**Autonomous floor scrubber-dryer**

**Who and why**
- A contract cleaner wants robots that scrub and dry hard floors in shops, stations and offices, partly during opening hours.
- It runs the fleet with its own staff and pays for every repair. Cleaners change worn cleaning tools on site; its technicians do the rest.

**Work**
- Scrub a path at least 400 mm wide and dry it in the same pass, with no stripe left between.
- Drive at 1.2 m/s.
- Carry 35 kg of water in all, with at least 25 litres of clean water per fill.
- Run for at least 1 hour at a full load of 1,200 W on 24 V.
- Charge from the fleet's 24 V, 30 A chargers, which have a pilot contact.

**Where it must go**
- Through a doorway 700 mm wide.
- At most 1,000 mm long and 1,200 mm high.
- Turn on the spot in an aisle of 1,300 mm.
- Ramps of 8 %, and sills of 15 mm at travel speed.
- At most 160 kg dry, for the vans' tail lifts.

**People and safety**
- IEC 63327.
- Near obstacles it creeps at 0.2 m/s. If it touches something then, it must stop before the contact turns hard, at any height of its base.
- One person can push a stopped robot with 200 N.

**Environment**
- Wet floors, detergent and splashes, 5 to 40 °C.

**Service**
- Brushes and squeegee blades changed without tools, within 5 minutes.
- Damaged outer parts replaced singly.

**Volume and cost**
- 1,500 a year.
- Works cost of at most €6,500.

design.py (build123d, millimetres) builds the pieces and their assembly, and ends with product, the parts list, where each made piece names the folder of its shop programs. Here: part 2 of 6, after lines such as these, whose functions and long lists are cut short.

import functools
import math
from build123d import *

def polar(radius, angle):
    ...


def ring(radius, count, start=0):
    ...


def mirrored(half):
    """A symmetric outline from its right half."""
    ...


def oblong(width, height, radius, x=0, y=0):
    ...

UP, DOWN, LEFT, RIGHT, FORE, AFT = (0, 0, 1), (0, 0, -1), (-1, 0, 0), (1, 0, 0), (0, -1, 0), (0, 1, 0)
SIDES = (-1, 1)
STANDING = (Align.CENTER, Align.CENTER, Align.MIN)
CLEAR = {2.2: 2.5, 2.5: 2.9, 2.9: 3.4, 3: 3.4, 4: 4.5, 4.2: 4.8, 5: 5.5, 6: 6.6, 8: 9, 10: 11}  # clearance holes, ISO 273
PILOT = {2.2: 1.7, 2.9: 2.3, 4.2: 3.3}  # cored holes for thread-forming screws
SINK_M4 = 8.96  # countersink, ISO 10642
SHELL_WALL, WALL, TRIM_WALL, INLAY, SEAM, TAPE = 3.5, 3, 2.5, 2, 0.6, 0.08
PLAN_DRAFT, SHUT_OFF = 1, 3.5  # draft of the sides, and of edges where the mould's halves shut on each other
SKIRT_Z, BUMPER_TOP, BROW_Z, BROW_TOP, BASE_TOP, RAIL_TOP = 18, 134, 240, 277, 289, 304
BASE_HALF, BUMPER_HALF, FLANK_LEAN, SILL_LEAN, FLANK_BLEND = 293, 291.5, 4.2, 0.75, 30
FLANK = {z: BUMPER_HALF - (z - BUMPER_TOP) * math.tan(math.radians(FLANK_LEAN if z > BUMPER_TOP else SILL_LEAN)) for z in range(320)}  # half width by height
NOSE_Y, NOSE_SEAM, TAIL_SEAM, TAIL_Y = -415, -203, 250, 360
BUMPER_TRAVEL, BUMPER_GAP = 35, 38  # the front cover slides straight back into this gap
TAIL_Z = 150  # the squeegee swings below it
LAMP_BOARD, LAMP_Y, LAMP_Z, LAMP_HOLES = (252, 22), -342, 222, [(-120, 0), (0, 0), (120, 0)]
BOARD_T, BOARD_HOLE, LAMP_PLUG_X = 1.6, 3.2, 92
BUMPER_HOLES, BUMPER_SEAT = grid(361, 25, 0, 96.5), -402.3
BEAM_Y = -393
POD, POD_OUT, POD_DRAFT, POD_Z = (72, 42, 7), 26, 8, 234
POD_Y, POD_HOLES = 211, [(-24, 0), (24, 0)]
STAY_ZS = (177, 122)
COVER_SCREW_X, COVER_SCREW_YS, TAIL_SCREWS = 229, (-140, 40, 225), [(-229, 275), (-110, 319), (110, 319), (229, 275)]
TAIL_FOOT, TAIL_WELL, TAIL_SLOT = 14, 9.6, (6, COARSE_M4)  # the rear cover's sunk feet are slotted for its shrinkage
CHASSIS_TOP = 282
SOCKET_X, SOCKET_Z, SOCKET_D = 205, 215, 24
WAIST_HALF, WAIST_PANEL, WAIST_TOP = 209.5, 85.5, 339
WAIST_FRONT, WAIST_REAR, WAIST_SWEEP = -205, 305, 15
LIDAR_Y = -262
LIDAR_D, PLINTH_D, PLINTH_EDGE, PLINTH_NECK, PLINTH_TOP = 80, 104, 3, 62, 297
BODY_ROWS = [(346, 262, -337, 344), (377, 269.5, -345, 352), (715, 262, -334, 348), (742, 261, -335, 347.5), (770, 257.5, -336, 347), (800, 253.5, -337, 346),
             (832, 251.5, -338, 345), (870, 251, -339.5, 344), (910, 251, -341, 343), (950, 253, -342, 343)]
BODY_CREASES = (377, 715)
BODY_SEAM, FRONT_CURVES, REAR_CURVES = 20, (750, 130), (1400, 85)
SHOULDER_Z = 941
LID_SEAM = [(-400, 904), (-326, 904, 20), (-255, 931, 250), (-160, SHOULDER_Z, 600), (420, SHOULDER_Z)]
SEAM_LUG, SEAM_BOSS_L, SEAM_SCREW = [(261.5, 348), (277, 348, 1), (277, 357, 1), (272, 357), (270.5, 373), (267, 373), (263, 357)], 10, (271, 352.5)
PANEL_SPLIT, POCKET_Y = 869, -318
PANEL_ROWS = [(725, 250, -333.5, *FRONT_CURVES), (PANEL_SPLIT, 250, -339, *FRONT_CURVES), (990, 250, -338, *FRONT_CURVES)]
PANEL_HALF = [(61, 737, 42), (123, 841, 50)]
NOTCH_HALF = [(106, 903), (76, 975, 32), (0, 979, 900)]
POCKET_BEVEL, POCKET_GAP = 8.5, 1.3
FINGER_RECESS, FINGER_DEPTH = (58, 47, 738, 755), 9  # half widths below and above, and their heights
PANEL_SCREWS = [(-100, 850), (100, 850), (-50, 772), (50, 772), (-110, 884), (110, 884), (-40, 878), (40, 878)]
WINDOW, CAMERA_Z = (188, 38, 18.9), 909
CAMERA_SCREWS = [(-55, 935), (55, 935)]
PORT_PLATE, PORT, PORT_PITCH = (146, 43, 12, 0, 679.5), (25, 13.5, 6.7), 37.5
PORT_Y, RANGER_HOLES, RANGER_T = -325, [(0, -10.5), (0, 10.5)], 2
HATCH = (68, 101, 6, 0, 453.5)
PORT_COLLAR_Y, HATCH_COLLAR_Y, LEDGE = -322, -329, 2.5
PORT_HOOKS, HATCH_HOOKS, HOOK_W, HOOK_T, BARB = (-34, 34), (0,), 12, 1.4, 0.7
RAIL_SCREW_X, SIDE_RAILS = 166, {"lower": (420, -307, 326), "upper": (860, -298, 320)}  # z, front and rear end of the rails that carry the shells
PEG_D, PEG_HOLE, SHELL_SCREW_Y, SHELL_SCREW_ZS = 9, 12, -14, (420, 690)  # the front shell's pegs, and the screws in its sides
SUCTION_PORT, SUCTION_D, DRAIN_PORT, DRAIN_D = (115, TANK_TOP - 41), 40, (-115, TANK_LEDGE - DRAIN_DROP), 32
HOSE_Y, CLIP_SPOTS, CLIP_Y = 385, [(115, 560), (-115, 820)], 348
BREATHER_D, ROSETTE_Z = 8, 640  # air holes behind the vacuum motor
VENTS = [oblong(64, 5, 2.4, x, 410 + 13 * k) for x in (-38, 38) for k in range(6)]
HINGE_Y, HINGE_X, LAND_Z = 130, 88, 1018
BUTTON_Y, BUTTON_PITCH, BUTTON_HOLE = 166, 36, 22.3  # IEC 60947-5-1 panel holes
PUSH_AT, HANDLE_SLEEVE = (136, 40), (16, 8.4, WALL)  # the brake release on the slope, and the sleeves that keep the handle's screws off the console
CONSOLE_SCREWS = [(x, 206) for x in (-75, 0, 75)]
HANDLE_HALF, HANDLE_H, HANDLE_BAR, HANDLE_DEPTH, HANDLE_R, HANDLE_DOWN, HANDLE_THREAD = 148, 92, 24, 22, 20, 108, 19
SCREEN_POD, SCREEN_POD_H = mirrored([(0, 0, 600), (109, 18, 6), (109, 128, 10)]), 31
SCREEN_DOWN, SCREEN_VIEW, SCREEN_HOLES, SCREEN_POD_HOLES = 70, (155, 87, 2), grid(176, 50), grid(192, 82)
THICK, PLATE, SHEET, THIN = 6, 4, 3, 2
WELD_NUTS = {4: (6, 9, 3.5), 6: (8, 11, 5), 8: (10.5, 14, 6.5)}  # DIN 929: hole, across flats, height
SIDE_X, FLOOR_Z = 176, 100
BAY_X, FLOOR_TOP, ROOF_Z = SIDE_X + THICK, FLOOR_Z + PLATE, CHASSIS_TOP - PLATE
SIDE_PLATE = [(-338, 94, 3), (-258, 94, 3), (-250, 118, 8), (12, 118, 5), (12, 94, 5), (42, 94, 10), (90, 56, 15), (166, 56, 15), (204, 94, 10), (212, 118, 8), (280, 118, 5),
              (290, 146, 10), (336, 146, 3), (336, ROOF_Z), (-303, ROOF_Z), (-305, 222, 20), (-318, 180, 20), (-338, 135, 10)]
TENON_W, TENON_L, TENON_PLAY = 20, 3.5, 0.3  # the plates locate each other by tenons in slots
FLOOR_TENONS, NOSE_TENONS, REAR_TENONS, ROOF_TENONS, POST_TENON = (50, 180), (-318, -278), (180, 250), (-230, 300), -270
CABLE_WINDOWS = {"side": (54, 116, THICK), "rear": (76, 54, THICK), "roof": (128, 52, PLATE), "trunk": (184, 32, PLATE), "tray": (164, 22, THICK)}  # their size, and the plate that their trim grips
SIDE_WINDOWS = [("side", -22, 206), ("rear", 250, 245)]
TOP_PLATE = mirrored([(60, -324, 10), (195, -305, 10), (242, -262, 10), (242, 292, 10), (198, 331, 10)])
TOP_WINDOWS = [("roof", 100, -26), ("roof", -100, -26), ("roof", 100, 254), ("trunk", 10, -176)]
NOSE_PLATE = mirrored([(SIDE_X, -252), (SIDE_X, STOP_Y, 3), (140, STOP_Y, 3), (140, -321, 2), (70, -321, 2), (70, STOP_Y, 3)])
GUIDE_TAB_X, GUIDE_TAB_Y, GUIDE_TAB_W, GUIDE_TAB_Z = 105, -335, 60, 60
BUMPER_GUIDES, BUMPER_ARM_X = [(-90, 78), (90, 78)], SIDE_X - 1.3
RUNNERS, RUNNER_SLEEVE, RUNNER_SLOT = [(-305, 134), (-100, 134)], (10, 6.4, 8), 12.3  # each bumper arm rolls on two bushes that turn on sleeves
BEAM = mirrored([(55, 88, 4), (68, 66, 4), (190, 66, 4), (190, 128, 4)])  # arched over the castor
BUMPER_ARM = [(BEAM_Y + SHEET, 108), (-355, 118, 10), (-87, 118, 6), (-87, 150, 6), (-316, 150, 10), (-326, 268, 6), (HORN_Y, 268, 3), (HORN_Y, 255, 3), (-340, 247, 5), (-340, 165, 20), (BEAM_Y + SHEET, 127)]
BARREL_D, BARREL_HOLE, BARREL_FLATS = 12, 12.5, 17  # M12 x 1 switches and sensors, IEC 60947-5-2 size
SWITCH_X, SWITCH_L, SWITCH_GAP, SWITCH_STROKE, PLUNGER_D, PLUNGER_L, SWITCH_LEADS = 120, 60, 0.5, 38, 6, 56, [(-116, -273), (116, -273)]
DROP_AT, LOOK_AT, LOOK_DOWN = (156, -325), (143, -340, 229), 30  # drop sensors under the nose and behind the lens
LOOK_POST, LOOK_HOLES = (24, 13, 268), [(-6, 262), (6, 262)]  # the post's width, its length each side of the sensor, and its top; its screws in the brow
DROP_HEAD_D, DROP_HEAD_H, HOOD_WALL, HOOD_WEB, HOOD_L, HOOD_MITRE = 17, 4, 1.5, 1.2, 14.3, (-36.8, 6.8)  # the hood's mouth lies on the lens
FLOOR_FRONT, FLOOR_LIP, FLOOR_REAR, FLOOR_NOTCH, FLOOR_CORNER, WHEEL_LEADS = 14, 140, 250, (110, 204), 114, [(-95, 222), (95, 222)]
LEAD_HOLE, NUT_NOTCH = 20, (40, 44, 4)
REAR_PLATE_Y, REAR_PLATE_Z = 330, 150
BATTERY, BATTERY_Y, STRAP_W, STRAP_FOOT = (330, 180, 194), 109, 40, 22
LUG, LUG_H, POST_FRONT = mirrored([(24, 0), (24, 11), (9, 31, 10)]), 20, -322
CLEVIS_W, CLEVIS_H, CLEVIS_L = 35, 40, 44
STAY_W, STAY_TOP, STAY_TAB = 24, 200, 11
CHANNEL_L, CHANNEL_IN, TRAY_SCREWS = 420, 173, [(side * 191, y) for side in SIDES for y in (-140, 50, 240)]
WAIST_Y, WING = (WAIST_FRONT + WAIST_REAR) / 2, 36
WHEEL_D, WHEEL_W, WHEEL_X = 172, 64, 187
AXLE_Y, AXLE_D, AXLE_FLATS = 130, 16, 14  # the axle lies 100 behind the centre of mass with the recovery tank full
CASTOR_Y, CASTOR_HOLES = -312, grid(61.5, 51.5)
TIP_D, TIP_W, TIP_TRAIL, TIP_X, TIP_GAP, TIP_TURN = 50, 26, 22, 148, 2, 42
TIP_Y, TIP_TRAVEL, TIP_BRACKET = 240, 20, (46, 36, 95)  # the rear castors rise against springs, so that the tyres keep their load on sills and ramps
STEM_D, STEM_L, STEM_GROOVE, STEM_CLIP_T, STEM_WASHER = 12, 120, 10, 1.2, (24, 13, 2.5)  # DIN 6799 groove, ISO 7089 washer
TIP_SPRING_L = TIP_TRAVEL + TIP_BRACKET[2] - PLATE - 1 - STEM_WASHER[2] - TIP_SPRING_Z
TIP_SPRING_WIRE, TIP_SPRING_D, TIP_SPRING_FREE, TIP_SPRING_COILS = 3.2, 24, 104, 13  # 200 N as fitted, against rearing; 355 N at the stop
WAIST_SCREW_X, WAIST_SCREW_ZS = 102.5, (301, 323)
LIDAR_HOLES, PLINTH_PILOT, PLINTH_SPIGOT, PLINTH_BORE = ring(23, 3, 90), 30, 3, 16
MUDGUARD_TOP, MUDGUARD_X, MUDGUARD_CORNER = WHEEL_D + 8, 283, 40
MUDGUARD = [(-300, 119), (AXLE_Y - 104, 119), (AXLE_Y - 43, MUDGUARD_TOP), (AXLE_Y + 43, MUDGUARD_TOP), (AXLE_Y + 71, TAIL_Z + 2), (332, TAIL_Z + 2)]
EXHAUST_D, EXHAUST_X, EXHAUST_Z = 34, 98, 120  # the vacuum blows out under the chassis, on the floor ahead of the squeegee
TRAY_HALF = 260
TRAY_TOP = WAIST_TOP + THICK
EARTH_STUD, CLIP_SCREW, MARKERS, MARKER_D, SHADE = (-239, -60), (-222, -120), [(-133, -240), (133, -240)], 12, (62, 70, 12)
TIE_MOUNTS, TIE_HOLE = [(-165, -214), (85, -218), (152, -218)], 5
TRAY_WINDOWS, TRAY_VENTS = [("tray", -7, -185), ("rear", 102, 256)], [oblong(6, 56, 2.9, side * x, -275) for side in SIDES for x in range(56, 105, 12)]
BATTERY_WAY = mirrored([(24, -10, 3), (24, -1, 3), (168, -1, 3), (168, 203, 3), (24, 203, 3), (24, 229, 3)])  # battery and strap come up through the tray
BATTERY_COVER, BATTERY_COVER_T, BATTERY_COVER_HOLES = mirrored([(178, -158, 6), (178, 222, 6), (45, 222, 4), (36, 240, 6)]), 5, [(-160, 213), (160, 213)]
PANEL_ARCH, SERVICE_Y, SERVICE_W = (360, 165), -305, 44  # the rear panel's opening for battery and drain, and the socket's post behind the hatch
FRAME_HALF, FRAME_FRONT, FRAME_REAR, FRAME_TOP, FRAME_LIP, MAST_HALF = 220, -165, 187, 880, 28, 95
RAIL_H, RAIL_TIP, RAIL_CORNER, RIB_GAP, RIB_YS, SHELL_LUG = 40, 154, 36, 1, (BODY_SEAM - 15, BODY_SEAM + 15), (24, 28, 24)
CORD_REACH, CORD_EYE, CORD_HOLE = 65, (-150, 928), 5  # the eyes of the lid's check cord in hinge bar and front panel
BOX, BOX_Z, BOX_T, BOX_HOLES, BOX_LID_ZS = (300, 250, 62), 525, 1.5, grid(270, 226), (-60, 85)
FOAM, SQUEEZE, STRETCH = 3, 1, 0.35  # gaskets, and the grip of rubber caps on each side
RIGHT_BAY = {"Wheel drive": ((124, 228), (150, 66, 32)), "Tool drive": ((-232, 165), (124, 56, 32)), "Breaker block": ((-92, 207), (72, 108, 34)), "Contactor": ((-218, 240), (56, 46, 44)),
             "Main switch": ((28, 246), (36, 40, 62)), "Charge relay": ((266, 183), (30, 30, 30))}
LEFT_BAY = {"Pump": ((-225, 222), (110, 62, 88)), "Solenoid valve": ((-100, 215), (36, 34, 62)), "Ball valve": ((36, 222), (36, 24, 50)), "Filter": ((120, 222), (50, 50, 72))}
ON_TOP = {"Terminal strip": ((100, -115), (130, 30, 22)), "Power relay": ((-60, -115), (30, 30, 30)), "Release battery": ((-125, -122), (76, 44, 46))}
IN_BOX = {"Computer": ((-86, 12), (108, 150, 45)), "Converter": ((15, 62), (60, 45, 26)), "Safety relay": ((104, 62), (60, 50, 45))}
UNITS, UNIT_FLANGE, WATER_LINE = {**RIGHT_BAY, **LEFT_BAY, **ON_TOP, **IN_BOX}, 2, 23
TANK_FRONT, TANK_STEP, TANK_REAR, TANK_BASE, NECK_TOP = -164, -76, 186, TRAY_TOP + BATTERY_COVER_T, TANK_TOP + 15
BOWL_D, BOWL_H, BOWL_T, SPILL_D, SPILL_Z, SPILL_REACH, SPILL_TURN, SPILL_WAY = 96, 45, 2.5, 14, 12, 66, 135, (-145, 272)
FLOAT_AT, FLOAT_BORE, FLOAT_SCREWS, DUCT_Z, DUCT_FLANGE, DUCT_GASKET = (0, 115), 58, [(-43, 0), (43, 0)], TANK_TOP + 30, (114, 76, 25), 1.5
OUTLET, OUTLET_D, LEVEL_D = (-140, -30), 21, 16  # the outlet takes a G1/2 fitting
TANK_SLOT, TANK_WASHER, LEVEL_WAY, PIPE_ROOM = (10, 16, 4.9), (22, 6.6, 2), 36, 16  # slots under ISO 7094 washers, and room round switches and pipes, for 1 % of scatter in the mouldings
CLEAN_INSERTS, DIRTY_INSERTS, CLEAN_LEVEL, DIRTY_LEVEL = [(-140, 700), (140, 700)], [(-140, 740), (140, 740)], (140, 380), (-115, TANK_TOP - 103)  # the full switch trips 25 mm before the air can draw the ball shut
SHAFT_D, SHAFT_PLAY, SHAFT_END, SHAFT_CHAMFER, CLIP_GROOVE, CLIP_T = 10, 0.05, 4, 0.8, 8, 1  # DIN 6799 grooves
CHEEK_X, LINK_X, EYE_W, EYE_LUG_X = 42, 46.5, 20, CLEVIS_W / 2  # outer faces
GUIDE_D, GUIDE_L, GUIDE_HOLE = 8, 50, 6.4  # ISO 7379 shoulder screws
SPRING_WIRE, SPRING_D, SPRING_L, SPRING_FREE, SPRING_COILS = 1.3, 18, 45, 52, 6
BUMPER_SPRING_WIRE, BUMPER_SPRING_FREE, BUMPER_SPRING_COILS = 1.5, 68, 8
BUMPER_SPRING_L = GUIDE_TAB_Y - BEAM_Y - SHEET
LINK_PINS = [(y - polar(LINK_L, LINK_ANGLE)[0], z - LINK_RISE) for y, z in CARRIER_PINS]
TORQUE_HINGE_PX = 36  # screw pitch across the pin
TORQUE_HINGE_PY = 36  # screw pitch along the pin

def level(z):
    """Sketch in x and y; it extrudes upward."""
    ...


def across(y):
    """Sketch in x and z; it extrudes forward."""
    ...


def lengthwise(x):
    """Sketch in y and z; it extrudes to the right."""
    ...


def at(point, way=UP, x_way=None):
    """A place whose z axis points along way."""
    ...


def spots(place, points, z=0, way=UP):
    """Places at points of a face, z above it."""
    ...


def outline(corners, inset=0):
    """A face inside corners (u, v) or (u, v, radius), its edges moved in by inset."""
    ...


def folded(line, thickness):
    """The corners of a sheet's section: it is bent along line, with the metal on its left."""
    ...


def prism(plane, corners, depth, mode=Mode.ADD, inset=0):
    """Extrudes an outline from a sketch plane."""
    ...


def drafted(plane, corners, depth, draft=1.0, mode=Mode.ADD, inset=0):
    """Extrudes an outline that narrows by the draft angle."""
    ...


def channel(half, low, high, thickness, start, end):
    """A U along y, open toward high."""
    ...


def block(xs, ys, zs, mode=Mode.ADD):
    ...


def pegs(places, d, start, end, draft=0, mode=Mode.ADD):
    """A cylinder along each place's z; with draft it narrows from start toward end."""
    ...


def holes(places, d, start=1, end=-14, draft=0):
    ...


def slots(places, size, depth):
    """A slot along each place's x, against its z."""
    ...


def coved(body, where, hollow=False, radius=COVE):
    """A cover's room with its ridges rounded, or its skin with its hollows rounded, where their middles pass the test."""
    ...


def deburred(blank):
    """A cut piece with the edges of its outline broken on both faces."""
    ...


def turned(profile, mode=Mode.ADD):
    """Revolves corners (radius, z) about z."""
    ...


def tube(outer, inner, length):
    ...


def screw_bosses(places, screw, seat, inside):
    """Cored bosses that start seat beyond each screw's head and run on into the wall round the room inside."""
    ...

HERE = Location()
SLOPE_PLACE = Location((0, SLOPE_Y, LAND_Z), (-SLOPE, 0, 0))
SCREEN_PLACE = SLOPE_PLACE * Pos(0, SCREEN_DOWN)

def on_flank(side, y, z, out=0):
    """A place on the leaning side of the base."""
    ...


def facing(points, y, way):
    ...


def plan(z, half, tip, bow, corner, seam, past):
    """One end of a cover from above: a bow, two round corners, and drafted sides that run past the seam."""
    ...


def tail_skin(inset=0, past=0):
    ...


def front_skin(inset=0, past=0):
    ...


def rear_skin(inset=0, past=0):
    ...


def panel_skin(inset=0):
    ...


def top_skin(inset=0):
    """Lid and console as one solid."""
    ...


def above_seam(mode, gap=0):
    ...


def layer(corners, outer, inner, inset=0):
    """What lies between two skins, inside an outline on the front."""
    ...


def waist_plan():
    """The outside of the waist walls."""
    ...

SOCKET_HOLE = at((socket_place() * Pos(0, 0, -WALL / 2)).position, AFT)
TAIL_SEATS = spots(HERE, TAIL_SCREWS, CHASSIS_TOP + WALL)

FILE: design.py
def make_rear_cover():
    with BuildPart() as cover:
        add(tail_skin())
        add(coved(tail_skin(WALL, 2), lambda p: p.Y > TAIL_SEAM and p.Z > TAIL_Z), mode=Mode.SUBTRACT)
        prism(level(BROW_TOP), waist_plan(), 30, Mode.SUBTRACT, -3)
        pegs(TAIL_SEATS, TAIL_FOOT, -WALL, BASE_TOP - CHASSIS_TOP - WALL - 1, -1)
        holes(TAIL_SEATS, TAIL_WELL, 0, BASE_TOP - CHASSIS_TOP, -1)
        slots(TAIL_SEATS, TAIL_SLOT, WALL)
        holes([SOCKET_HOLE], SOCKET_D + 1, WALL + 1, -WALL - 1)
    return cover.part


def pod_skin(inset=0):
    with BuildPart(mode=Mode.PRIVATE) as skin:
        drafted(Plane.XY, oblong(*POD), POD_OUT - inset, POD_DRAFT, inset=inset)
        fillet(skin.edges().group_by(Axis.Z)[-1], 2.6 - inset)
    return skin.part


def make_side_pod():
    with BuildPart() as pod:
        add(pod_skin())
        add(pod_skin(INLAY), mode=Mode.SUBTRACT)
        screw_bosses(spots(HERE, POD_HOLES, -WALL, DOWN), 2.9, WALL, pod_skin(1))
        holes(spots(HERE, POD_HOLES), PILOT[2.9] - 0.2, 8, POD_OUT - 3, 0.6)
        screw_bosses(spots(HERE, RANGER_HOLES, POD_OUT - 9 - RANGER_T, DOWN), 2.2, RANGER_T, pod_skin(1))
        prism(level(POD_OUT - 3), oblong(*PORT), 4, Mode.SUBTRACT)
    return pod.part


# ---------------------------------------------------------------- covers of the body


def pocket(inset=0):
    """The recess that takes the yellow panels."""
    with BuildPart(mode=Mode.PRIVATE) as recess:
        drafted(across(POCKET_Y + inset), mirrored([*PANEL_HALF, (PANEL_HALF[-1][0], 990)]), 50, -POCKET_BEVEL, inset=-POCKET_GAP - inset)
    return recess.part


def shell_windows():
    """The openings in the front shell: behind port plate and hatch, and for the camera."""
    with BuildPart(mode=Mode.PRIVATE) as windows:
        for corners, y in ((PORT_PLATE, PORT_COLLAR_Y), (HATCH, HATCH_COLLAR_Y)):
            drafted(across(y + 0.5), oblong(*corners), 30, -1, inset=LEDGE)
        prism(across(POCKET_Y + WALL + 0.5), oblong(WINDOW[0] + 4, 60, 6, 0, CAMERA_Z + 10), 10)
    return windows.part


def seam_lugs(way):
    for side in SIDES:
        drafted(across(BODY_SEAM), [(side * x, *rest) for x, *rest in SEAM_LUG], way * WALL)


def rail_ends(end):
    """Places of the pegs in the front ends (0) or of the screws in the rear ends (1) of the side rails."""
    return [at((side * RAIL_SCREW_X, rail[1 + end] + 3, rail[0]), AFT) for rail in SIDE_RAILS.values() for side in SIDES]


SHELL_LEAN = math.degrees(math.atan2(BODY_ROWS[1][1] - BODY_ROWS[2][1], BODY_ROWS[2][0] - BODY_ROWS[1][0]))


def on_shell(side, y, z):
    """A place on the flat side of the front shell."""
    lean, draft = (math.tan(math.radians(angle)) for angle in (SHELL_LEAN, PLAN_DRAFT))
    return at((side * (BODY_ROWS[1][1] - (z - BODY_ROWS[1][0]) * lean - (BODY_SEAM - y) * draft), y, z), (side, -draft, lean))


SHELL_SCREWS = [on_shell(side, SHELL_SCREW_Y, z) for side in SIDES for z in SHELL_SCREW_ZS]
SEAM_SCREWS = facing(mirrored([SEAM_SCREW]), BODY_SEAM + WALL, AFT)
POCKET_DRAIN = facing([(0, PANEL_HALF[0][1] + 8)], POCKET_Y, FORE)
ROSETTE = spots(at((0, CLIP_Y, ROSETTE_Z), AFT), [(0, 0), *ring(15, 6), *ring(30, 12)])


def front_moulding():
    with BuildPart(mode=Mode.PRIVATE) as room:
        add(front_skin(SHELL_WALL, 2) - pocket(WALL))
        for corners, y in ((PORT_PLATE, PORT_COLLAR_Y), (HATCH, HATCH_COLLAR_Y)):
            drafted(across(y), oblong(*corners), 30, -8, Mode.SUBTRACT)
    with BuildPart(mode=Mode.PRIVATE) as shell:
        add(front_skin() - coved(pocket(), lambda p: p.Y > POCKET_Y - 1))
        add(coved(room.part, lambda p: p.Y < POCKET_Y and BODY_CREASES[0] < p.Z < SHOULDER_Z), mode=Mode.SUBTRACT)
        above_seam(Mode.SUBTRACT)
        for corners in (PORT_PLATE, HATCH):
            add(layer(oblong(*corners), None, front_skin(INLAY), -SEAM), mode=Mode.SUBTRACT)
        add(shell_windows(), mode=Mode.SUBTRACT)
        holes(facing(PANEL_SCREWS, POCKET_Y + WALL, AFT), CLEAR[2.9], 1, -WALL - 1)
        with BuildPart():
            pegs(rail_ends(0), PEG_D, 5, -60, -0.6)
            add(front_skin(WALL / 2), mode=Mode.INTERSECT)
            pegs(rail_ends(0), PEG_D, 5, 7, 20)
        with BuildPart(mode=Mode.SUBTRACT):
            pegs(rail_ends(0), PEG_D - 3.5, 7.1, -60, 0.6)
            add(front_skin(WALL), mode=Mode.INTERSECT)
        seam_lugs(1)
        pegs(SEAM_SCREWS, 6, -WALL - 1, -WALL - SEAM_BOSS_L, 1)
        holes(SEAM_SCREWS, PILOT[2.9], 0.1 - WALL, 1.5 - WALL - SEAM_BOSS_L, 0.6)
    return shell.part


def make_front_shell():
    with BuildPart() as shell:
        add(front_moulding())
        holes(POCKET_DRAIN, BREATHER_D)
        holes(SHELL_SCREWS, CLEAR[4], 1, -SHELL_WALL - 1)
        pegs(SHELL_SCREWS, SINK_M4 + 1, 0.5, -2.5, 45, Mode.SUBTRACT)
    return shell.part


def rear_recesses(inset=0):
    """Wells that sink the rear shell's screws down to the rails."""
    with BuildPart(mode=Mode.PRIVATE) as wells:
        pegs(rail_ends(1), 10 + 1.4 * inset, -inset, 60, -1.5)
    return wells.part


def clip_pads(inset=0):
    with BuildPart(mode=Mode.PRIVATE) as pads:
        pegs(facing(CLIP_SPOTS, CLIP_Y - inset, AFT), 30 - inset, 0, -16, -30)
    return pads.part


def on_back(x, z):
    """A place on the bow of the rear shell."""
    (z0, _, _, tip0), (z1, _, _, tip1) = next(pair for pair in zip(BODY_ROWS, BODY_ROWS[1:]) if pair[1][0] > z)
    bow, lean = REAR_CURVES[0], (tip0 - tip1) / (z1 - z0)
    out = math.sqrt(bow ** 2 - x ** 2)
    return at((x, tip0 - lean * (z - z0) - bow + out, z), (x / bow, out / bow, lean))


def rear_windows():
    with BuildPart(mode=Mode.PRIVATE) as windows:
        for port, d in ((SUCTION_PORT, SUCTION_D), (DRAIN_PORT, DRAIN_D)):
            pegs(facing([port], 330, AFT), d + PIPE_ROOM, 0, 30, -1)
        for vent in VENTS:
            drafted(across(343), vent, -15, -1)
        pegs(ROSETTE[1:], BREATHER_D, -5, 5)
    return windows.part


def rear_moulding():
    with BuildPart(mode=Mode.PRIVATE) as shell:
        add(rear_skin() + clip_pads() - rear_recesses())
        add(rear_skin(SHELL_WALL, 2) + clip_pads(WALL) - rear_recesses(WALL), mode=Mode.SUBTRACT)
        above_seam(Mode.SUBTRACT)
        add(rear_windows(), mode=Mode.SUBTRACT)
        holes(facing(CLIP_SPOTS, CLIP_Y, AFT) + rail_ends(1), CLEAR[4], 1, -WALL - 1)
        seam_lugs(-1)
        holes(SEAM_SCREWS, CLEAR[2.9], 1, -1 - WALL)
    return shell.part


def make_rear_shell():
    with BuildPart() as shell:
        add(rear_moulding())
        holes(ROSETTE[:1], BREATHER_D, -5, 5)
    return shell.part


def hook_reliefs(size, xs, collar_y, side):
    """The room between a plate and its upper (1) or lower (-1) barbs, with an upright floor."""
    with BuildPart(mode=Mode.PRIVATE) as reliefs:
        for x in xs:
            width, root = (x - HOOK_W / 2 - 1, x + HOOK_W / 2 + 1), size[4] + side * (size[1] / 2 - LEDGE - 0.15)
            with BuildPart(mode=Mode.PRIVATE) as patch:
                block(width, (collar_y - 30, collar_y), (root, root + side * 2 * LEDGE))
                add(front_skin(INLAY - TAPE), mode=Mode.INTERSECT)
            block(width, (patch.part.bounding_box().min.Y - 0.05, collar_y + BARB + 0.5), (root, root + side * 100))
    return reliefs.part


def snap_hooks(size, xs, collar_y):
    """Arms above and below that catch behind a collar of the front shell; their backs slope at 45 degrees, so that they let go when prised."""
    with BuildPart(mode=Mode.PRIVATE) as hooks:
        for x in xs:
            for side in SIDES:
                edge, catch = size[4] + side * (size[1] / 2 - LEDGE - 0.15), collar_y + 0.1
                prism(lengthwise(x - HOOK_W / 2), [(-350, edge), (catch, edge), (catch + BARB, edge + side * BARB), (catch + 1.5, edge + side * BARB), (catch + 3.8, edge - side * 0.4),
                                                   (catch + 3.8, edge - side * (HOOK_T - 0.1)), (-350, edge - side * (HOOK_T + 0.3))], HOOK_W)
            for side in SIDES:
                flank = x + side * HOOK_W / 2
                prism(level(0), [(flank, -350), (flank + side, -350), (flank + side, collar_y + 4), (flank - side * 0.5, collar_y + 4)], SHOULDER_Z, Mode.SUBTRACT)
        add(front_skin(INLAY / 2), mode=Mode.INTERSECT)
    add([hook_reliefs(size, xs, collar_y, side) for side in SIDES], mode=Mode.SUBTRACT)
    add(hooks.part)


PORT_PLACES = facing([(k * PORT_PITCH, PORT_PLATE[4]) for k in (-1, 0, 1)], PORT_Y, FORE)


def make_port_plate():
    with BuildPart() as plate:
        add(layer(oblong(*PORT_PLATE), front_skin(), front_skin(INLAY - TAPE)))
        snap_hooks(PORT_PLATE, PORT_HOOKS, PORT_COLLAR_Y)
        screw_bosses([spot for place in PORT_PLACES for spot in spots(place, RANGER_HOLES, -RANGER_T, DOWN)], 2.2, RANGER_T, front_skin(INLAY / 2))
        for place in PORT_PLACES:
            prism(Plane(place), oblong(*PORT), 20, Mode.SUBTRACT)
    return plate.part


def make_hatch():
    """It covers the service socket."""
    with BuildPart() as hatch:
        add(layer(oblong(*HATCH), front_skin(), front_skin(INLAY - TAPE)))
        snap_hooks(HATCH, HATCH_HOOKS, HATCH_COLLAR_Y)
    return hatch.part


def finger_recess(inset=0):
    low_half, high_half, low, high = FINGER_RECESS
    face = PANEL_ROWS[0][2]
    with BuildPart(mode=Mode.PRIVATE) as recess:
        loft([level(z) * outline(mirrored([(half + 14, face - 12), (half, face + depth)]), -inset) for z, half, depth in ((low - inset, low_half - 4, 1), (high + inset, high_half - 4, FINGER_DEPTH + inset / 2))], ruled=True)
        split(bisect_by=Plane(Location((0, face - 6, high + inset), (-2, 0, 0))), keep=Keep.BOTTOM)
    return recess.part


def panel_solid(corners, inset):
    with BuildPart(mode=Mode.PRIVATE) as solid:
        drafted(across(POCKET_Y + inset), corners, 30, inset=inset)
        add(panel_skin(inset), mode=Mode.INTERSECT)
    return solid.part


def lower_panel_skin(inset=0):
    return panel_solid(mirrored([*PANEL_HALF, (PANEL_HALF[-1][0], PANEL_SPLIT - 0.1)]), inset) - finger_recess(inset)


def surround_skin(inset=0):
    return panel_solid(mirrored([(PANEL_HALF[-1][0], PANEL_SPLIT + 0.1), (PANEL_HALF[-1][0], NOTCH_HALF[0][1]), *NOTCH_HALF]), inset)


def make_lower_panel():
    with BuildPart() as panel:
        add(coved(lower_panel_skin(), lambda p: p.Y < POCKET_Y, hollow=True))
        add(coved(lower_panel_skin(TRIM_WALL), lambda p: p.Y < POCKET_Y), mode=Mode.SUBTRACT)
        screw_bosses(facing(PANEL_SCREWS[:4], POCKET_Y + WALL, AFT), 2.9, WALL, panel_skin(1))
    return panel.part


def make_camera_surround():
    with BuildPart() as surround:
        add(surround_skin())
        add(coved(surround_skin(WALL), lambda p: p.Y < POCKET_Y), mode=Mode.SUBTRACT)
        add(layer(oblong(*WINDOW, 0, CAMERA_Z), None, panel_skin(1.6), -SEAM), mode=Mode.SUBTRACT)
        prism(across(POCKET_Y), oblong(*WINDOW, 0, CAMERA_Z), 30, Mode.SUBTRACT, LEDGE)
        screw_bosses(facing(PANEL_SCREWS[4:] + CAMERA_SCREWS, POCKET_Y + WALL, AFT), 2.9, WALL, panel_skin(1))
    return surround.part


def make_camera_window():
    with BuildPart() as window:
        prism(across(POCKET_Y), oblong(*WINDOW, 0, CAMERA_Z), 30)
        add(panel_skin(), mode=Mode.INTERSECT)
        add(panel_skin(1.6 - TAPE), mode=Mode.SUBTRACT)
    return window.part


def hinge_screws(way):
    """The screws of the leaves on the lid (-1) or the console (1)."""
    return [(side * HINGE_X + k * TORQUE_HINGE_PY / 2, HINGE_Y + way * TORQUE_HINGE_PX / 2) for side in SIDES for k in SIDES]


def lid_notch(mode):
    prism(across(POCKET_Y + 2), mirrored([(NOTCH_HALF[0][0] + 5, NOTCH_HALF[0][1] - 12), *NOTCH_HALF[1:]]), 80, mode, -1.2)


def make_lid():
    with BuildPart() as lid:
        add(top_skin())
        add(coved(top_skin(WALL).split(across(HINGE_Y), Keep.TOP), lambda p: p.Y < HINGE_Y - 1 and LID_SEAM[0][1] < p.Z < LAND_Z - 2 * WALL), mode=Mode.SUBTRACT)
        above_seam(Mode.INTERSECT, 0.05)
        split(bisect_by=across(HINGE_Y - 1), keep=Keep.TOP)
        lid_notch(Mode.SUBTRACT)
        holes(spots(HERE, hinge_screws(-1), LAND_Z), CLEAR[6])
    return lid.part


BUTTON_PLACES = spots(HERE, [(k * BUTTON_PITCH, BUTTON_Y) for k in (-1, 0, 1)], LAND_Z)
HANDLE_FEET = [(side * (HANDLE_HALF - HANDLE_BAR / 2), 0) for side in SIDES]
HANDLE_PLACE = SLOPE_PLACE * Pos(0, HANDLE_DOWN)
PUSH_PLACE = SLOPE_PLACE * Pos(*PUSH_AT)
SCREEN_WAYS = [(spots(SCREEN_PLACE, SCREEN_POD_HOLES), CLEAR[4.2]), ([SCREEN_PLACE], 30)]
SLOPE_HOLES = [*SCREEN_WAYS, (spots(HANDLE_PLACE, HANDLE_FEET), HANDLE_SLEEVE[0] + 0.5), ([PUSH_PLACE], BUTTON_HOLE + 0.2)]


def slope_holes(groups):
    """Holes square to the console's slope, in it or in the bridge under it."""
    for places, d in groups:
        holes(places, d, 1, -WALL - SHEET - 1)


def console_moulding():
    with BuildPart(mode=Mode.PRIVATE) as console:
        add(top_skin())
        add(coved(top_skin(WALL).split(across(HINGE_Y), Keep.BOTTOM), lambda p: p.Y > HINGE_Y + 1 and p.Z > SHOULDER_Z), mode=Mode.SUBTRACT)
        block((-300, 300), (HINGE_Y + 1, 400), (SHOULDER_Z + SEAM, 1100), Mode.INTERSECT)
        holes(spots(HERE, hinge_screws(1) + CONSOLE_SCREWS, LAND_Z), CLEAR[6])
        holes(BUTTON_PLACES, BUTTON_HOLE)
    return console.part


def make_console():
    with BuildPart() as console:
        add(console_moulding())
        slope_holes(SLOPE_HOLES)
    return console.part

def screen_pod_skin(inset=0):
    with BuildPart(mode=Mode.PRIVATE) as skin:
        drafted(Plane((0, -SCREEN_DOWN, 0)), SCREEN_POD, SCREEN_POD_H - inset, 2, inset=inset)
        fillet(skin.edges().group_by(Axis.Z)[-1], 3.2 - inset)
    return skin.part


def make_screen_pod():
    with BuildPart() as pod:
        add(screen_pod_skin())
        add(screen_pod_skin(TRIM_WALL), mode=Mode.SUBTRACT)
        prism(level(SCREEN_POD_H - 5), oblong(*SCREEN_VIEW), 6, Mode.SUBTRACT)
        screw_bosses(spots(HERE, SCREEN_POD_HOLES, -6, DOWN), 4.2, 6, screen_pod_skin(1))
        holes(spots(HERE, SCREEN_POD_HOLES), PILOT[4.2] - 0.3, 12, SCREEN_POD_H - 2, 0.6)
        screw_bosses(spots(HERE, SCREEN_HOLES, SCREEN_POD_H - 14, DOWN), 2.9, 2, screen_pod_skin(1))
    return pod.part


def handle_hoop():
    """A cast hoop, parted in its middle plane, with its legs uncut."""
    inner = HANDLE_HALF - HANDLE_BAR
    hoop = [(HANDLE_HALF, -20), (HANDLE_HALF, HANDLE_H, HANDLE_R), (-HANDLE_HALF, HANDLE_H, HANDLE_R), (-HANDLE_HALF, -20),
            (-inner, -20), (-inner, HANDLE_H - HANDLE_BAR, 8), (inner, HANDLE_H - HANDLE_BAR, 8), (inner, -20)]
    with BuildPart(mode=Mode.PRIVATE) as handle:
        extrude(across(0) * outline(hoop), amount=HANDLE_DEPTH / 2, both=True, taper=3)
        fillet(handle.edges().group_by(Axis.Y)[0] + handle.edges().group_by(Axis.Y)[-1], 6)
    return handle.part


def make_handle():
    with BuildPart() as handle:
        add(handle_hoop())
        split(bisect_by=Plane.XY, keep=Keep.TOP)
        holes(spots(HERE, HANDLE_FEET), 8, 0, HANDLE_THREAD)
        holes(spots(HERE, HANDLE_FEET), 6.8, 0, HANDLE_THREAD + 4)
    return handle.part


# ---------------------------------------------------------------- chassis

BOX_PLACE = at((0, FRAME_FRONT - SHEET, BOX_Z), FORE)
SWITCH_PLACES = facing([(side * SWITCH_X, BUMPER_GUIDES[0][1]) for side in SIDES], GUIDE_TAB_Y, FORE)
PLUNGER_TIP = GUIDE_TAB_Y - BEAM_Y - SHEET - SWITCH_GAP
LOOK_PLACE = at((0, *LOOK_AT[1:]), (0, *polar(-1, LOOK_DOWN)))
LOOK_POSTS, LOOK_KNEE = [Pos(side * LOOK_AT[0], 0) for side in SIDES], (LOOK_PLACE * Pos(0, LOOK_POST[1])).position
LOOK_SCREWS = [post * place for post in LOOK_POSTS for place in facing(LOOK_HOLES, LOOK_KNEE.Y + THIN, AFT)]
DROP_PLACES = [at((side * DROP_AT[0], DROP_AT[1], FLOOR_Z), DOWN) for side in SIDES] + [post * LOOK_PLACE for post in LOOK_POSTS]
EXHAUST_CLIP = at((EXHAUST_X, REAR_PLATE_Y - PLATE, REAR_PLATE_Z + 14), FORE)
STRAP_SCREWS = spots(Pos(0, BATTERY_Y), [(0, side * (BATTERY[1] / 2 + STRAP_FOOT - 5)) for side in SIDES], CHASSIS_TOP + THIN)
WAIST_PLACES = [Location((0, WAIST_Y, 0), (0, 0, turn)) for turn in (0, 180)]


def unit_place(name):
    u, v = UNITS[name][0]
    if name in IN_BOX:
        return BOX_PLACE * Pos(u, v, BOX_T)
    return Pos(u, v, CHASSIS_TOP) if name in ON_TOP else at((BAY_X, u, v), RIGHT) if name in RIGHT_BAY else at((-BAY_X, u, v), LEFT)


def unit_holes(name):
    width, height, _ = UNITS[name][1]
    return [(side * (width / 2 - 8), side * (height / 2 + 5)) for side in SIDES]


def unit_screws(names):
    return [place for name in names for place in spots(unit_place(name), unit_holes(name), UNIT_FLANGE)]


def cable_windows(windows):
    return [oblong(*CABLE_WINDOWS[kind][:2], 8, u, v) for kind, u, v in windows]


def mortise(plane, u, v, width, height, depth):
    """The slot for a tenon."""
    prism(plane, oblong(width + TENON_PLAY, height + TENON_PLAY, 0, u, v), depth, Mode.SUBTRACT)


def floor_tenons(ys):
    for y in ys:
        for side in SIDES:
            prism(level(FLOOR_Z), oblong(2 * TENON_L, TENON_W, 0, side * SIDE_X, y), PLATE)


def side_plate(side, units):
    with BuildPart() as plate:
        with BuildSketch(lengthwise(side * SIDE_X)):
            add(outline(SIDE_PLATE))
            add([outline(window) for window in cable_windows(SIDE_WINDOWS)], mode=Mode.SUBTRACT)
            with Locations(*LINK_PINS):  # the link shafts go in through these
                Circle(SHAFT_D / 2 + 2, mode=Mode.SUBTRACT)
            with Locations(*RUNNERS):
                Circle(GUIDE_HOLE / 2, mode=Mode.SUBTRACT)
        extrude(amount=THICK, dir=(side, 0, 0))
        with BuildSketch(Plane(at((side * SIDE_X, AXLE_Y, WHEEL_D / 2), RIGHT))):  # the axle's flats take the motor's torque
            Circle(AXLE_D / 2 + 0.15)
            Rectangle(AXLE_FLATS + 0.2, 2 * AXLE_D, mode=Mode.INTERSECT)
        extrude(amount=THICK, both=True, mode=Mode.SUBTRACT)
        for y in ROOF_TENONS:
            prism(lengthwise(side * SIDE_X), oblong(TENON_W, 2 * TENON_L, 0, y, ROOF_Z), side * THICK)
        for y in FLOOR_TENONS + NOSE_TENONS:
            mortise(lengthwise(side * SIDE_X), y, FLOOR_Z + PLATE / 2, TENON_W, PLATE, side * THICK)
        for z in REAR_TENONS:
            mortise(lengthwise(side * SIDE_X), REAR_PLATE_Y - PLATE / 2, z, PLATE, TENON_W, side * THICK)
        holes(unit_screws(units), 4)
    return plate.part


def make_right_plate():
    return deburred(side_plate(1, RIGHT_BAY))


def make_left_plate():
    return deburred(side_plate(-1, LEFT_BAY))


def nose_plate_blank():
    with BuildPart() as plate:
        prism(level(FLOOR_Z), NOSE_PLATE, PLATE)
        floor_tenons(NOSE_TENONS)
        for side in SIDES:
            prism(lengthwise(side * GUIDE_TAB_X - GUIDE_TAB_W / 2), folded([(CASTOR_Y, FLOOR_TOP), (GUIDE_TAB_Y, FLOOR_TOP), (GUIDE_TAB_Y, GUIDE_TAB_Z)], PLATE), GUIDE_TAB_W)
            mortise(level(FLOOR_Z), side * (CHEEK_X - PLATE / 2), POST_TENON, PLATE, TENON_W, PLATE)
        holes(facing(BUMPER_GUIDES, GUIDE_TAB_Y, FORE), CLEAR[8], 1, -PLATE - 1)
        holes(spots(Pos(0, CASTOR_Y), CASTOR_HOLES, FLOOR_TOP), CLEAR[8])
        holes(SWITCH_PLACES + DROP_PLACES[:2], BARREL_HOLE, 1, -PLATE - 1)
        holes(spots(HERE, SWITCH_LEADS, FLOOR_TOP), LEAD_HOLE)
    return plate.part


def make_nose_plate():
    return deburred(nose_plate_blank())


def make_floor_plate():
    with BuildPart() as plate:
        prism(lengthwise(-SIDE_X), folded([(FLOOR_FRONT, FLOOR_LIP), (FLOOR_FRONT, FLOOR_Z), (FLOOR_REAR, FLOOR_Z)], PLATE), 2 * SIDE_X)
        prism(level(FLOOR_Z), oblong(FLOOR_NOTCH[0], 200, 6, 0, FLOOR_NOTCH[1] + 100), PLATE, Mode.SUBTRACT)
        floor_tenons(FLOOR_TENONS)
        holes(spots(HERE, WHEEL_LEADS, FLOOR_TOP), LEAD_HOLE)
        for side in SIDES:  # room for the rear castors to rise, and to turn the axle nuts
            prism(level(FLOOR_Z), oblong(2 * (SIDE_X - FLOOR_CORNER), 200, 6, side * SIDE_X, FLOOR_NOTCH[1] + 100), PLATE, Mode.SUBTRACT)
            prism(level(FLOOR_Z), oblong(*NUT_NOTCH, side * SIDE_X, AXLE_Y), PLATE, Mode.SUBTRACT)
    return plate.part


def make_rear_plate():
    with BuildPart() as plate:
        block((-SIDE_X, SIDE_X), (REAR_PLATE_Y - PLATE, REAR_PLATE_Y), (REAR_PLATE_Z, ROOF_Z))
        for z in REAR_TENONS:
            prism(across(REAR_PLATE_Y), oblong(2 * (SIDE_X + TENON_L), TENON_W, 0, 0, z), PLATE)
        for side in SIDES:
            prism(across(REAR_PLATE_Y), oblong(110, 70, 15, side * 85, (REAR_PLATE_Z + ROOF_Z) / 2), PLATE, Mode.SUBTRACT)
        holes([EXHAUST_CLIP], 4)
    return plate.part


def make_top_plate():
    with BuildPart() as plate:
        prism(level(ROOF_Z), TOP_PLATE, PLATE)
        eyes = [oblong(EYE_W + 3, 32, 3, 0, y) for y in ACTUATOR_YS]
        for window in [*cable_windows(TOP_WINDOWS), *eyes, oblong(BATTERY[0] + 2, BATTERY[1] + 2, 3, 0, BATTERY_Y)]:
            prism(level(ROOF_Z), window, PLATE, Mode.SUBTRACT)
        holes([Pos(0, LIDAR_Y, CHASSIS_TOP)], PLINTH_PILOT + 0.3)
        holes([Pos(*SPILL_WAY, CHASSIS_TOP)], LEAD_HOLE)
        for x, y in mirrored([(SIDE_X + THICK / 2, y) for y in ROOF_TENONS]):
            mortise(level(ROOF_Z), x, y, THICK, TENON_W, PLATE)
        holes(spots(Pos(0, LIDAR_Y), LIDAR_HOLES, CHASSIS_TOP), CLEAR[4])
        holes(spots(HERE, mirrored([(COVER_SCREW_X, y) for y in COVER_SCREW_YS]) + TAIL_SCREWS, CHASSIS_TOP) + unit_screws(ON_TOP) + STRAP_SCREWS, 4)
    return plate.part


def make_link_post():
    """An upright U between nose plate and top plate, with the seats of both link shafts."""
    (low_y, low_z), (high_y, high_z) = LINK_PINS
    with BuildPart() as post:
        prism(level(FLOOR_TOP), folded([(-CHEEK_X, low_y + 20), (-CHEEK_X, POST_FRONT), (CHEEK_X, POST_FRONT), (CHEEK_X, low_y + 20)], PLATE), ROOF_Z - FLOOR_TOP)
        prism(lengthwise(-50), [(POST_FRONT - 5, FLOOR_TOP), (low_y + 14, FLOOR_TOP), (low_y + 14, low_z + 16, 10), (low_y - 8, high_z, 20), (low_y - 8, ROOF_Z), (high_y, ROOF_Z),
                                (high_y, high_z + 13, 3), (POST_FRONT - 5, high_z + 13)], 100, Mode.INTERSECT)
        for x in (-CHEEK_X, CHEEK_X - PLATE):
            prism(lengthwise(x), oblong(TENON_W, 2 * TENON_L, 0, POST_TENON, FLOOR_TOP), PLATE)
        holes([at((0, y, z), RIGHT) for y, z in LINK_PINS], SHAFT_D + 2, -CHEEK_X, CHEEK_X)
    return post.part


def make_pivot_lug():
    """A U under the floor plate for the squeegee's lift arm."""
    with BuildPart() as lug:
        channel(CHEEK_X, 0, 2 * LUG_H, PLATE, -30, 30)
        prism(lengthwise(-50), LUG, 100, Mode.INTERSECT)
        holes([at((0, 0, LUG_H), RIGHT)], SHAFT_D + 2, -CHEEK_X, CHEEK_X)
    return lug.part


CLEVIS_SEAT = at((CLEVIS_W / 2, CLEVIS_H - LUG_H, 0), RIGHT)


def make_actuator_clevis():
    """A length of channel that stands on its legs over an actuator's eye."""
    with BuildPart() as clevis:
        prism(level(-CLEVIS_L / 2), mirrored([(CLEVIS_W / 2, 0), (CLEVIS_W / 2, CLEVIS_H), (CLEVIS_W / 2 - PLATE, CLEVIS_H), (CLEVIS_W / 2 - PLATE, PLATE)]), CLEVIS_L)
        holes([CLEVIS_SEAT], SHAFT_D + 2, 0, -CLEVIS_W)
    return clevis.part


def make_castor_bracket():
    """Its two flanges guide a rear castor's stem, and the lower one stops it both ways."""
    (reach, width, height), low = TIP_BRACKET, FLOOR_Z + TIP_TRAVEL
    with BuildPart() as bracket:
        prism(across(width / 2), folded([(SIDE_X - reach, low), (SIDE_X, low), (SIDE_X, low + height), (SIDE_X - reach, low + height)], PLATE), width)
        holes([Pos(TIP_X, 0, low)], STEM_D + 2, 0, height)
    return bracket.part


def make_castor_spring():
    return tube(TIP_SPRING_D, TIP_SPRING_D - 2 * TIP_SPRING_WIRE, TIP_SPRING_L)


def make_sensor_post():
    """It hangs in the front cover's brow, and aims a drop sensor through the end of the green lens at the floor ahead."""
    width, reach, top = LOOK_POST
    foot = (LOOK_PLACE * Pos(0, -reach)).position
    with BuildPart() as post:
        prism(lengthwise(-width / 2), folded([(LOOK_KNEE.Y, top), (LOOK_KNEE.Y, LOOK_KNEE.Z), (foot.Y, foot.Z)], THIN), width)
        holes([LOOK_PLACE], BARREL_HOLE)
        holes(facing(LOOK_HOLES, LOOK_KNEE.Y, FORE), CLEAR[2.9])
    return post.part


def sensor_hood(side):
    """A black sleeve from a drop sensor's head to the lens; its web keeps the emitter's reflection from the receiver."""
    bore = DROP_HEAD_D / 2 - STRETCH
    with BuildPart() as hood:
        turned([(bore, 0), (bore + HOOD_WALL, 0), (bore + HOOD_WALL, 2 * HOOD_L), (bore, 2 * HOOD_L)])
        block((-HOOD_WEB / 2, HOOD_WEB / 2), (-bore - 0.5, bore + 0.5), (DROP_HEAD_H, 2 * HOOD_L))
        split(bisect_by=Plane(Location((0, 0, HOOD_L), (HOOD_MITRE[0], side * HOOD_MITRE[1], 0))), keep=Keep.BOTTOM)
    return hood.part


def make_left_hood():
    return sensor_hood(-1)


def make_right_hood():
    return sensor_hood(1)


def make_right_mudguard():
    """It arches over the tyre, and is the floor of the bay from end to end."""
    with BuildPart() as guard:
        prism(lengthwise(BAY_X), folded(MUDGUARD, THIN), MUDGUARD_X - BAY_X)
        tail = MUDGUARD[-1][0]
        prism(level(FLOOR_Z), [(MUDGUARD_X, tail - MUDGUARD_CORNER), (MUDGUARD_X, tail), (MUDGUARD_X - MUDGUARD_CORNER, tail)], WHEEL_D, Mode.SUBTRACT)
    return guard.part


def make_left_mudguard():
    with BuildPart() as guard:
        add(make_right_mudguard())
        mirror(about=Plane.YZ, mode=Mode.REPLACE)
    return guard.part


def cover_stay(zs):
    """It reaches out from the side plate, and down the inside of the cover."""
    tip = zs[-1] - STAY_TAB
    tab = [(FLANK[z] - WALL / math.cos(math.radians(FLANK_LEAN)), z) for z in (tip, BUMPER_TOP, STAY_TOP) if z >= tip]
    with BuildPart() as stay:
        prism(across(STAY_W / 2), folded([*tab, (BAY_X, STAY_TOP)], SHEET), STAY_W)
        holes([on_flank(1, 0, z, -WALL) for z in zs], 3)
    return stay.part


def make_front_stay():
    return cover_stay(STAY_ZS)


def make_cover_stay():
    return cover_stay(STAY_ZS[:1])


def make_waist_channel():
    web = WAIST_HALF - THIN
    with BuildPart() as channel:
        prism(across(CHANNEL_L / 2), folded([(CHANNEL_IN, CHASSIS_TOP), (web, CHASSIS_TOP), (web, WAIST_TOP), (CHANNEL_IN, WAIST_TOP)], PLATE), CHANNEL_L)
        holes(spots(Pos(0, -WAIST_Y), TRAY_SCREWS, WAIST_TOP), WELD_NUTS[8][0])
    return channel.part


def on_waist(x):
    """The point of the waist's swept front at x, from the waist's middle."""
    return x, WAIST_FRONT - WAIST_Y + (abs(x) - WAIST_PANEL) * math.tan(math.radians(WAIST_SWEEP))


def waist_screws(sides=SIDES, ends=SIDES):
    run, back = polar(1, WAIST_SWEEP)
    return [at((side * WAIST_SCREW_X, -end * on_waist(WAIST_SCREW_X)[1], z), (side * back, end * run, 0)) for side in sides for end in ends for z in WAIST_SCREW_ZS]


def make_bulkhead():
    behind = THIN / math.cos(math.radians(WAIST_SWEEP))
    line = [on_waist(x) for x in (-WAIST_PANEL - WING, 1.5 - WAIST_PANEL, WAIST_PANEL - 1.5, WAIST_PANEL + WING)]
    with BuildPart() as bulkhead:
        prism(level(CHASSIS_TOP), folded([(x, y + behind) for x, y in line], SHEET), WAIST_TOP - CHASSIS_TOP)
        holes(waist_screws(ends=(-1,)), 3)
    return bulkhead.part


def make_waist_wall():
    front = [on_waist(WAIST_PANEL), on_waist(WAIST_HALF)]
    with BuildPart() as wall:
        prism(level(CHASSIS_TOP + 1), folded(front + [(x, -y) for x, y in front[::-1]], THIN), WAIST_TOP - CHASSIS_TOP - 1.5)
        holes(waist_screws(sides=(1,)), CLEAR[3])
    return wall.part


def make_lidar_plinth():
    top, under = PLINTH_TOP - CHASSIS_TOP, BASE_TOP - CHASSIS_TOP + 0.5
    with BuildPart() as plinth:
        turned([(PLINTH_BORE / 2, -PLINTH_SPIGOT), (PLINTH_PILOT / 2 - 0.5, -PLINTH_SPIGOT), (PLINTH_PILOT / 2, 0.5 - PLINTH_SPIGOT), (PLINTH_PILOT / 2, 0), (PLINTH_NECK / 2, 0),
                (PLINTH_NECK / 2, under), (PLINTH_D / 2, under), (PLINTH_D / 2, top, PLINTH_EDGE), (PLINTH_BORE / 2, top)])
        holes(spots(HERE, LIDAR_HOLES, top), CLEAR[4], 1, -top - 1)
    return plinth.part


def make_battery_strap():
    half, rise = BATTERY[1] / 2 + 1, FLOOR_TOP + BATTERY[2] - CHASSIS_TOP
    with BuildPart() as strap:
        prism(lengthwise(-STRAP_W / 2), folded([(-half - STRAP_FOOT - 4, 0), (-half, 0), (-half, rise), (half, rise), (half, 0), (half + STRAP_FOOT + 4, 0)], THIN), STRAP_W)
        holes([Pos(0, -BATTERY_Y, -CHASSIS_TOP) * place for place in STRAP_SCREWS], CLEAR[4])
    return strap.part


def beam_blank():
    with BuildPart() as beam:
        prism(across(BEAM_Y + SHEET), BEAM, SHEET)
        holes(facing(BUMPER_HOLES, BEAM_Y, FORE), 2.5)
        holes(facing(BUMPER_GUIDES, BEAM_Y, FORE), GUIDE_HOLE)
    return beam.part


def make_bumper_beam():
    return deburred(beam_blank())


def make_bumper_arm():
    with BuildPart() as arm:
        with BuildSketch(lengthwise(-THICK / 2)):
            add(outline(BUMPER_ARM))
            with Locations(*[(y - BUMPER_TRAVEL / 2, z) for y, z in RUNNERS]):
                SlotCenterToCenter(BUMPER_TRAVEL + 4, RUNNER_SLOT, mode=Mode.SUBTRACT)
        extrude(amount=THICK, dir=RIGHT)
    return arm.part


def make_bumper_spring():
    return tube(SPRING_D, SPRING_D - 2 * BUMPER_SPRING_WIRE, BUMPER_SPRING_L)


def make_lamp_board():
    with BuildPart() as board:
        Box(*LAMP_BOARD, BOARD_T, align=STANDING)
        holes(spots(HERE, LAMP_HOLES, BOARD_T), BOARD_HOLE)
    return board.part


# ---------------------------------------------------------------- upper frame

SHADE_SCREWS = spots(Pos(0, LIDAR_Y), [(0, -24), (0, 24)], WAIST_TOP - PLATE, DOWN)
MARKER_PLACES = spots(HERE, MARKERS, WAIST_TOP, DOWN)
SERVICE_PLACE = at((0, SERVICE_Y, HATCH[4]), FORE)


def tray_blank():
    _, _, front, rear = BODY_ROWS[0]
    with BuildPart() as tray:
        for tip, curves in ((front + 2, FRONT_CURVES), (rear - 2, REAR_CURVES)):
            extrude(Face(plan(WAIST_TOP, TRAY_HALF, tip, *curves, BODY_SEAM, 0)), amount=THICK, dir=UP)
        for window in [*cable_windows(TRAY_WINDOWS), *TRAY_VENTS, BATTERY_WAY]:
            prism(level(WAIST_TOP), window, THICK, Mode.SUBTRACT)
        for points, d in ((TRAY_SCREWS + [EARTH_STUD], CLEAR[8]), ([CLIP_SCREW], 3), ([OUTLET], 40), (MARKERS, MARKER_D + 0.5), (TIE_MOUNTS, TIE_HOLE), ([SPILL_WAY], LEAD_HOLE), (BATTERY_COVER_HOLES, 4)):
            holes(spots(HERE, points, TRAY_TOP), d)
        holes(SHADE_SCREWS, 3)
    return tray.part


def make_tray():
    return deburred(tray_blank())


def make_battery_cover():
    # It shuts the tray over the battery and carries the tanks; the sealing tape under its rim is left out
    with BuildPart() as cover:
        prism(level(TRAY_TOP), BATTERY_COVER, BATTERY_COVER_T)
        holes([Pos(*OUTLET, TANK_BASE)], 40)
        holes(spots(HERE, BATTERY_COVER_HOLES, TANK_BASE), CLEAR[4])
    return cover.part


def make_service_post():
    with BuildPart() as post:
        prism(across(SERVICE_Y + PLATE), mirrored([(SERVICE_W / 2, TRAY_TOP), (SERVICE_W / 2, HATCH[4] + SERVICE_W / 2, 8)]), PLATE)
        holes([SERVICE_PLACE], BUTTON_HOLE)
    return post.part


def make_lidar_shade():
    with BuildPart() as shade:
        prism(level(-PLATE), oblong(*SHADE), PLATE)
        holes([Pos(0, -LIDAR_Y, -WAIST_TOP) * place for place in SHADE_SCREWS], 4.2)
    return shade.part


def make_front_panel():
    lip = FRAME_FRONT - FRAME_LIP
    with BuildPart() as panel:
        prism(level(TRAY_TOP), folded([(FRAME_HALF, lip), (FRAME_HALF, FRAME_FRONT), (-FRAME_HALF, FRAME_FRONT), (-FRAME_HALF, lip)], SHEET), FRAME_TOP - TRAY_TOP)
        prism(across(FRAME_FRONT), oblong(BOX[0] - 16, BOX[1] - 50, 4, 0, BOX_Z), SHEET, Mode.SUBTRACT)
        prism(Plane((CORD_EYE[0], FRAME_FRONT, 0), RIGHT, FORE), mirrored([(30, FRAME_TOP), (8, CORD_EYE[1] + 9, 7)]), SHEET)
        holes(facing([CORD_EYE], FRAME_FRONT, AFT), CORD_HOLE)
        holes(spots(BOX_PLACE, BOX_HOLES), 3)
        for insert in CLEAN_INSERTS:
            prism(across(FRAME_FRONT), oblong(*TANK_SLOT, *insert), SHEET, Mode.SUBTRACT)
        holes(facing([CLEAN_LEVEL], FRAME_FRONT, AFT), LEVEL_WAY)
    return panel.part


def make_rear_panel():
    lip, top = FRAME_REAR + FRAME_LIP, LAND_Z - WALL - SHEET
    with BuildPart() as panel:
        prism(level(TRAY_TOP), folded([(-FRAME_HALF, lip), (-FRAME_HALF, FRAME_REAR), (FRAME_HALF, FRAME_REAR), (FRAME_HALF, lip)], SHEET), FRAME_TOP - TRAY_TOP)
        prism(across(FRAME_REAR + SHEET), mirrored([(FRAME_HALF - 12, FRAME_TOP), (MAST_HALF, top - 25)]), SHEET)
        prism(lengthwise(-MAST_HALF), folded([(lip, top), (FRAME_REAR, top), (FRAME_REAR, top - 25)], SHEET), 2 * MAST_HALF)
        prism(across(FRAME_REAR + SHEET), oblong(PANEL_ARCH[0], 2 * PANEL_ARCH[1], 15, 0, TRAY_TOP), SHEET, Mode.SUBTRACT)
        for points, d in (([SUCTION_PORT], 64), ([(FLOAT_AT[0], DUCT_Z - 6)], 56), ([DIRTY_LEVEL], LEVEL_WAY)):
            holes(facing(points, FRAME_REAR, FORE), d)
        for insert in DIRTY_INSERTS:
            prism(across(FRAME_REAR + SHEET), oblong(*TANK_SLOT, *insert), SHEET, Mode.SUBTRACT)
        holes(spots(HERE, CONSOLE_SCREWS, top), WELD_NUTS[6][0])
    return panel.part

def side_rail(which):
    _, front, rear = SIDE_RAILS[which]
    ends = [[(RAIL_TIP, y), (FRAME_HALF - RAIL_CORNER, y), (FRAME_HALF, y + way * RAIL_CORNER)] for y, way in ((rear - SHEET, -1), (front + SHEET, 1))]
    with BuildPart() as rail:
        prism(level(-RAIL_H / 2), folded(ends[0] + ends[1][::-1], SHEET), RAIL_H)
        holes([at((RAIL_SCREW_X, front, 0), FORE)], PEG_HOLE)
        holes([at((RAIL_SCREW_X, rear, 0), AFT)], WELD_NUTS[4][0])
    return rail.part
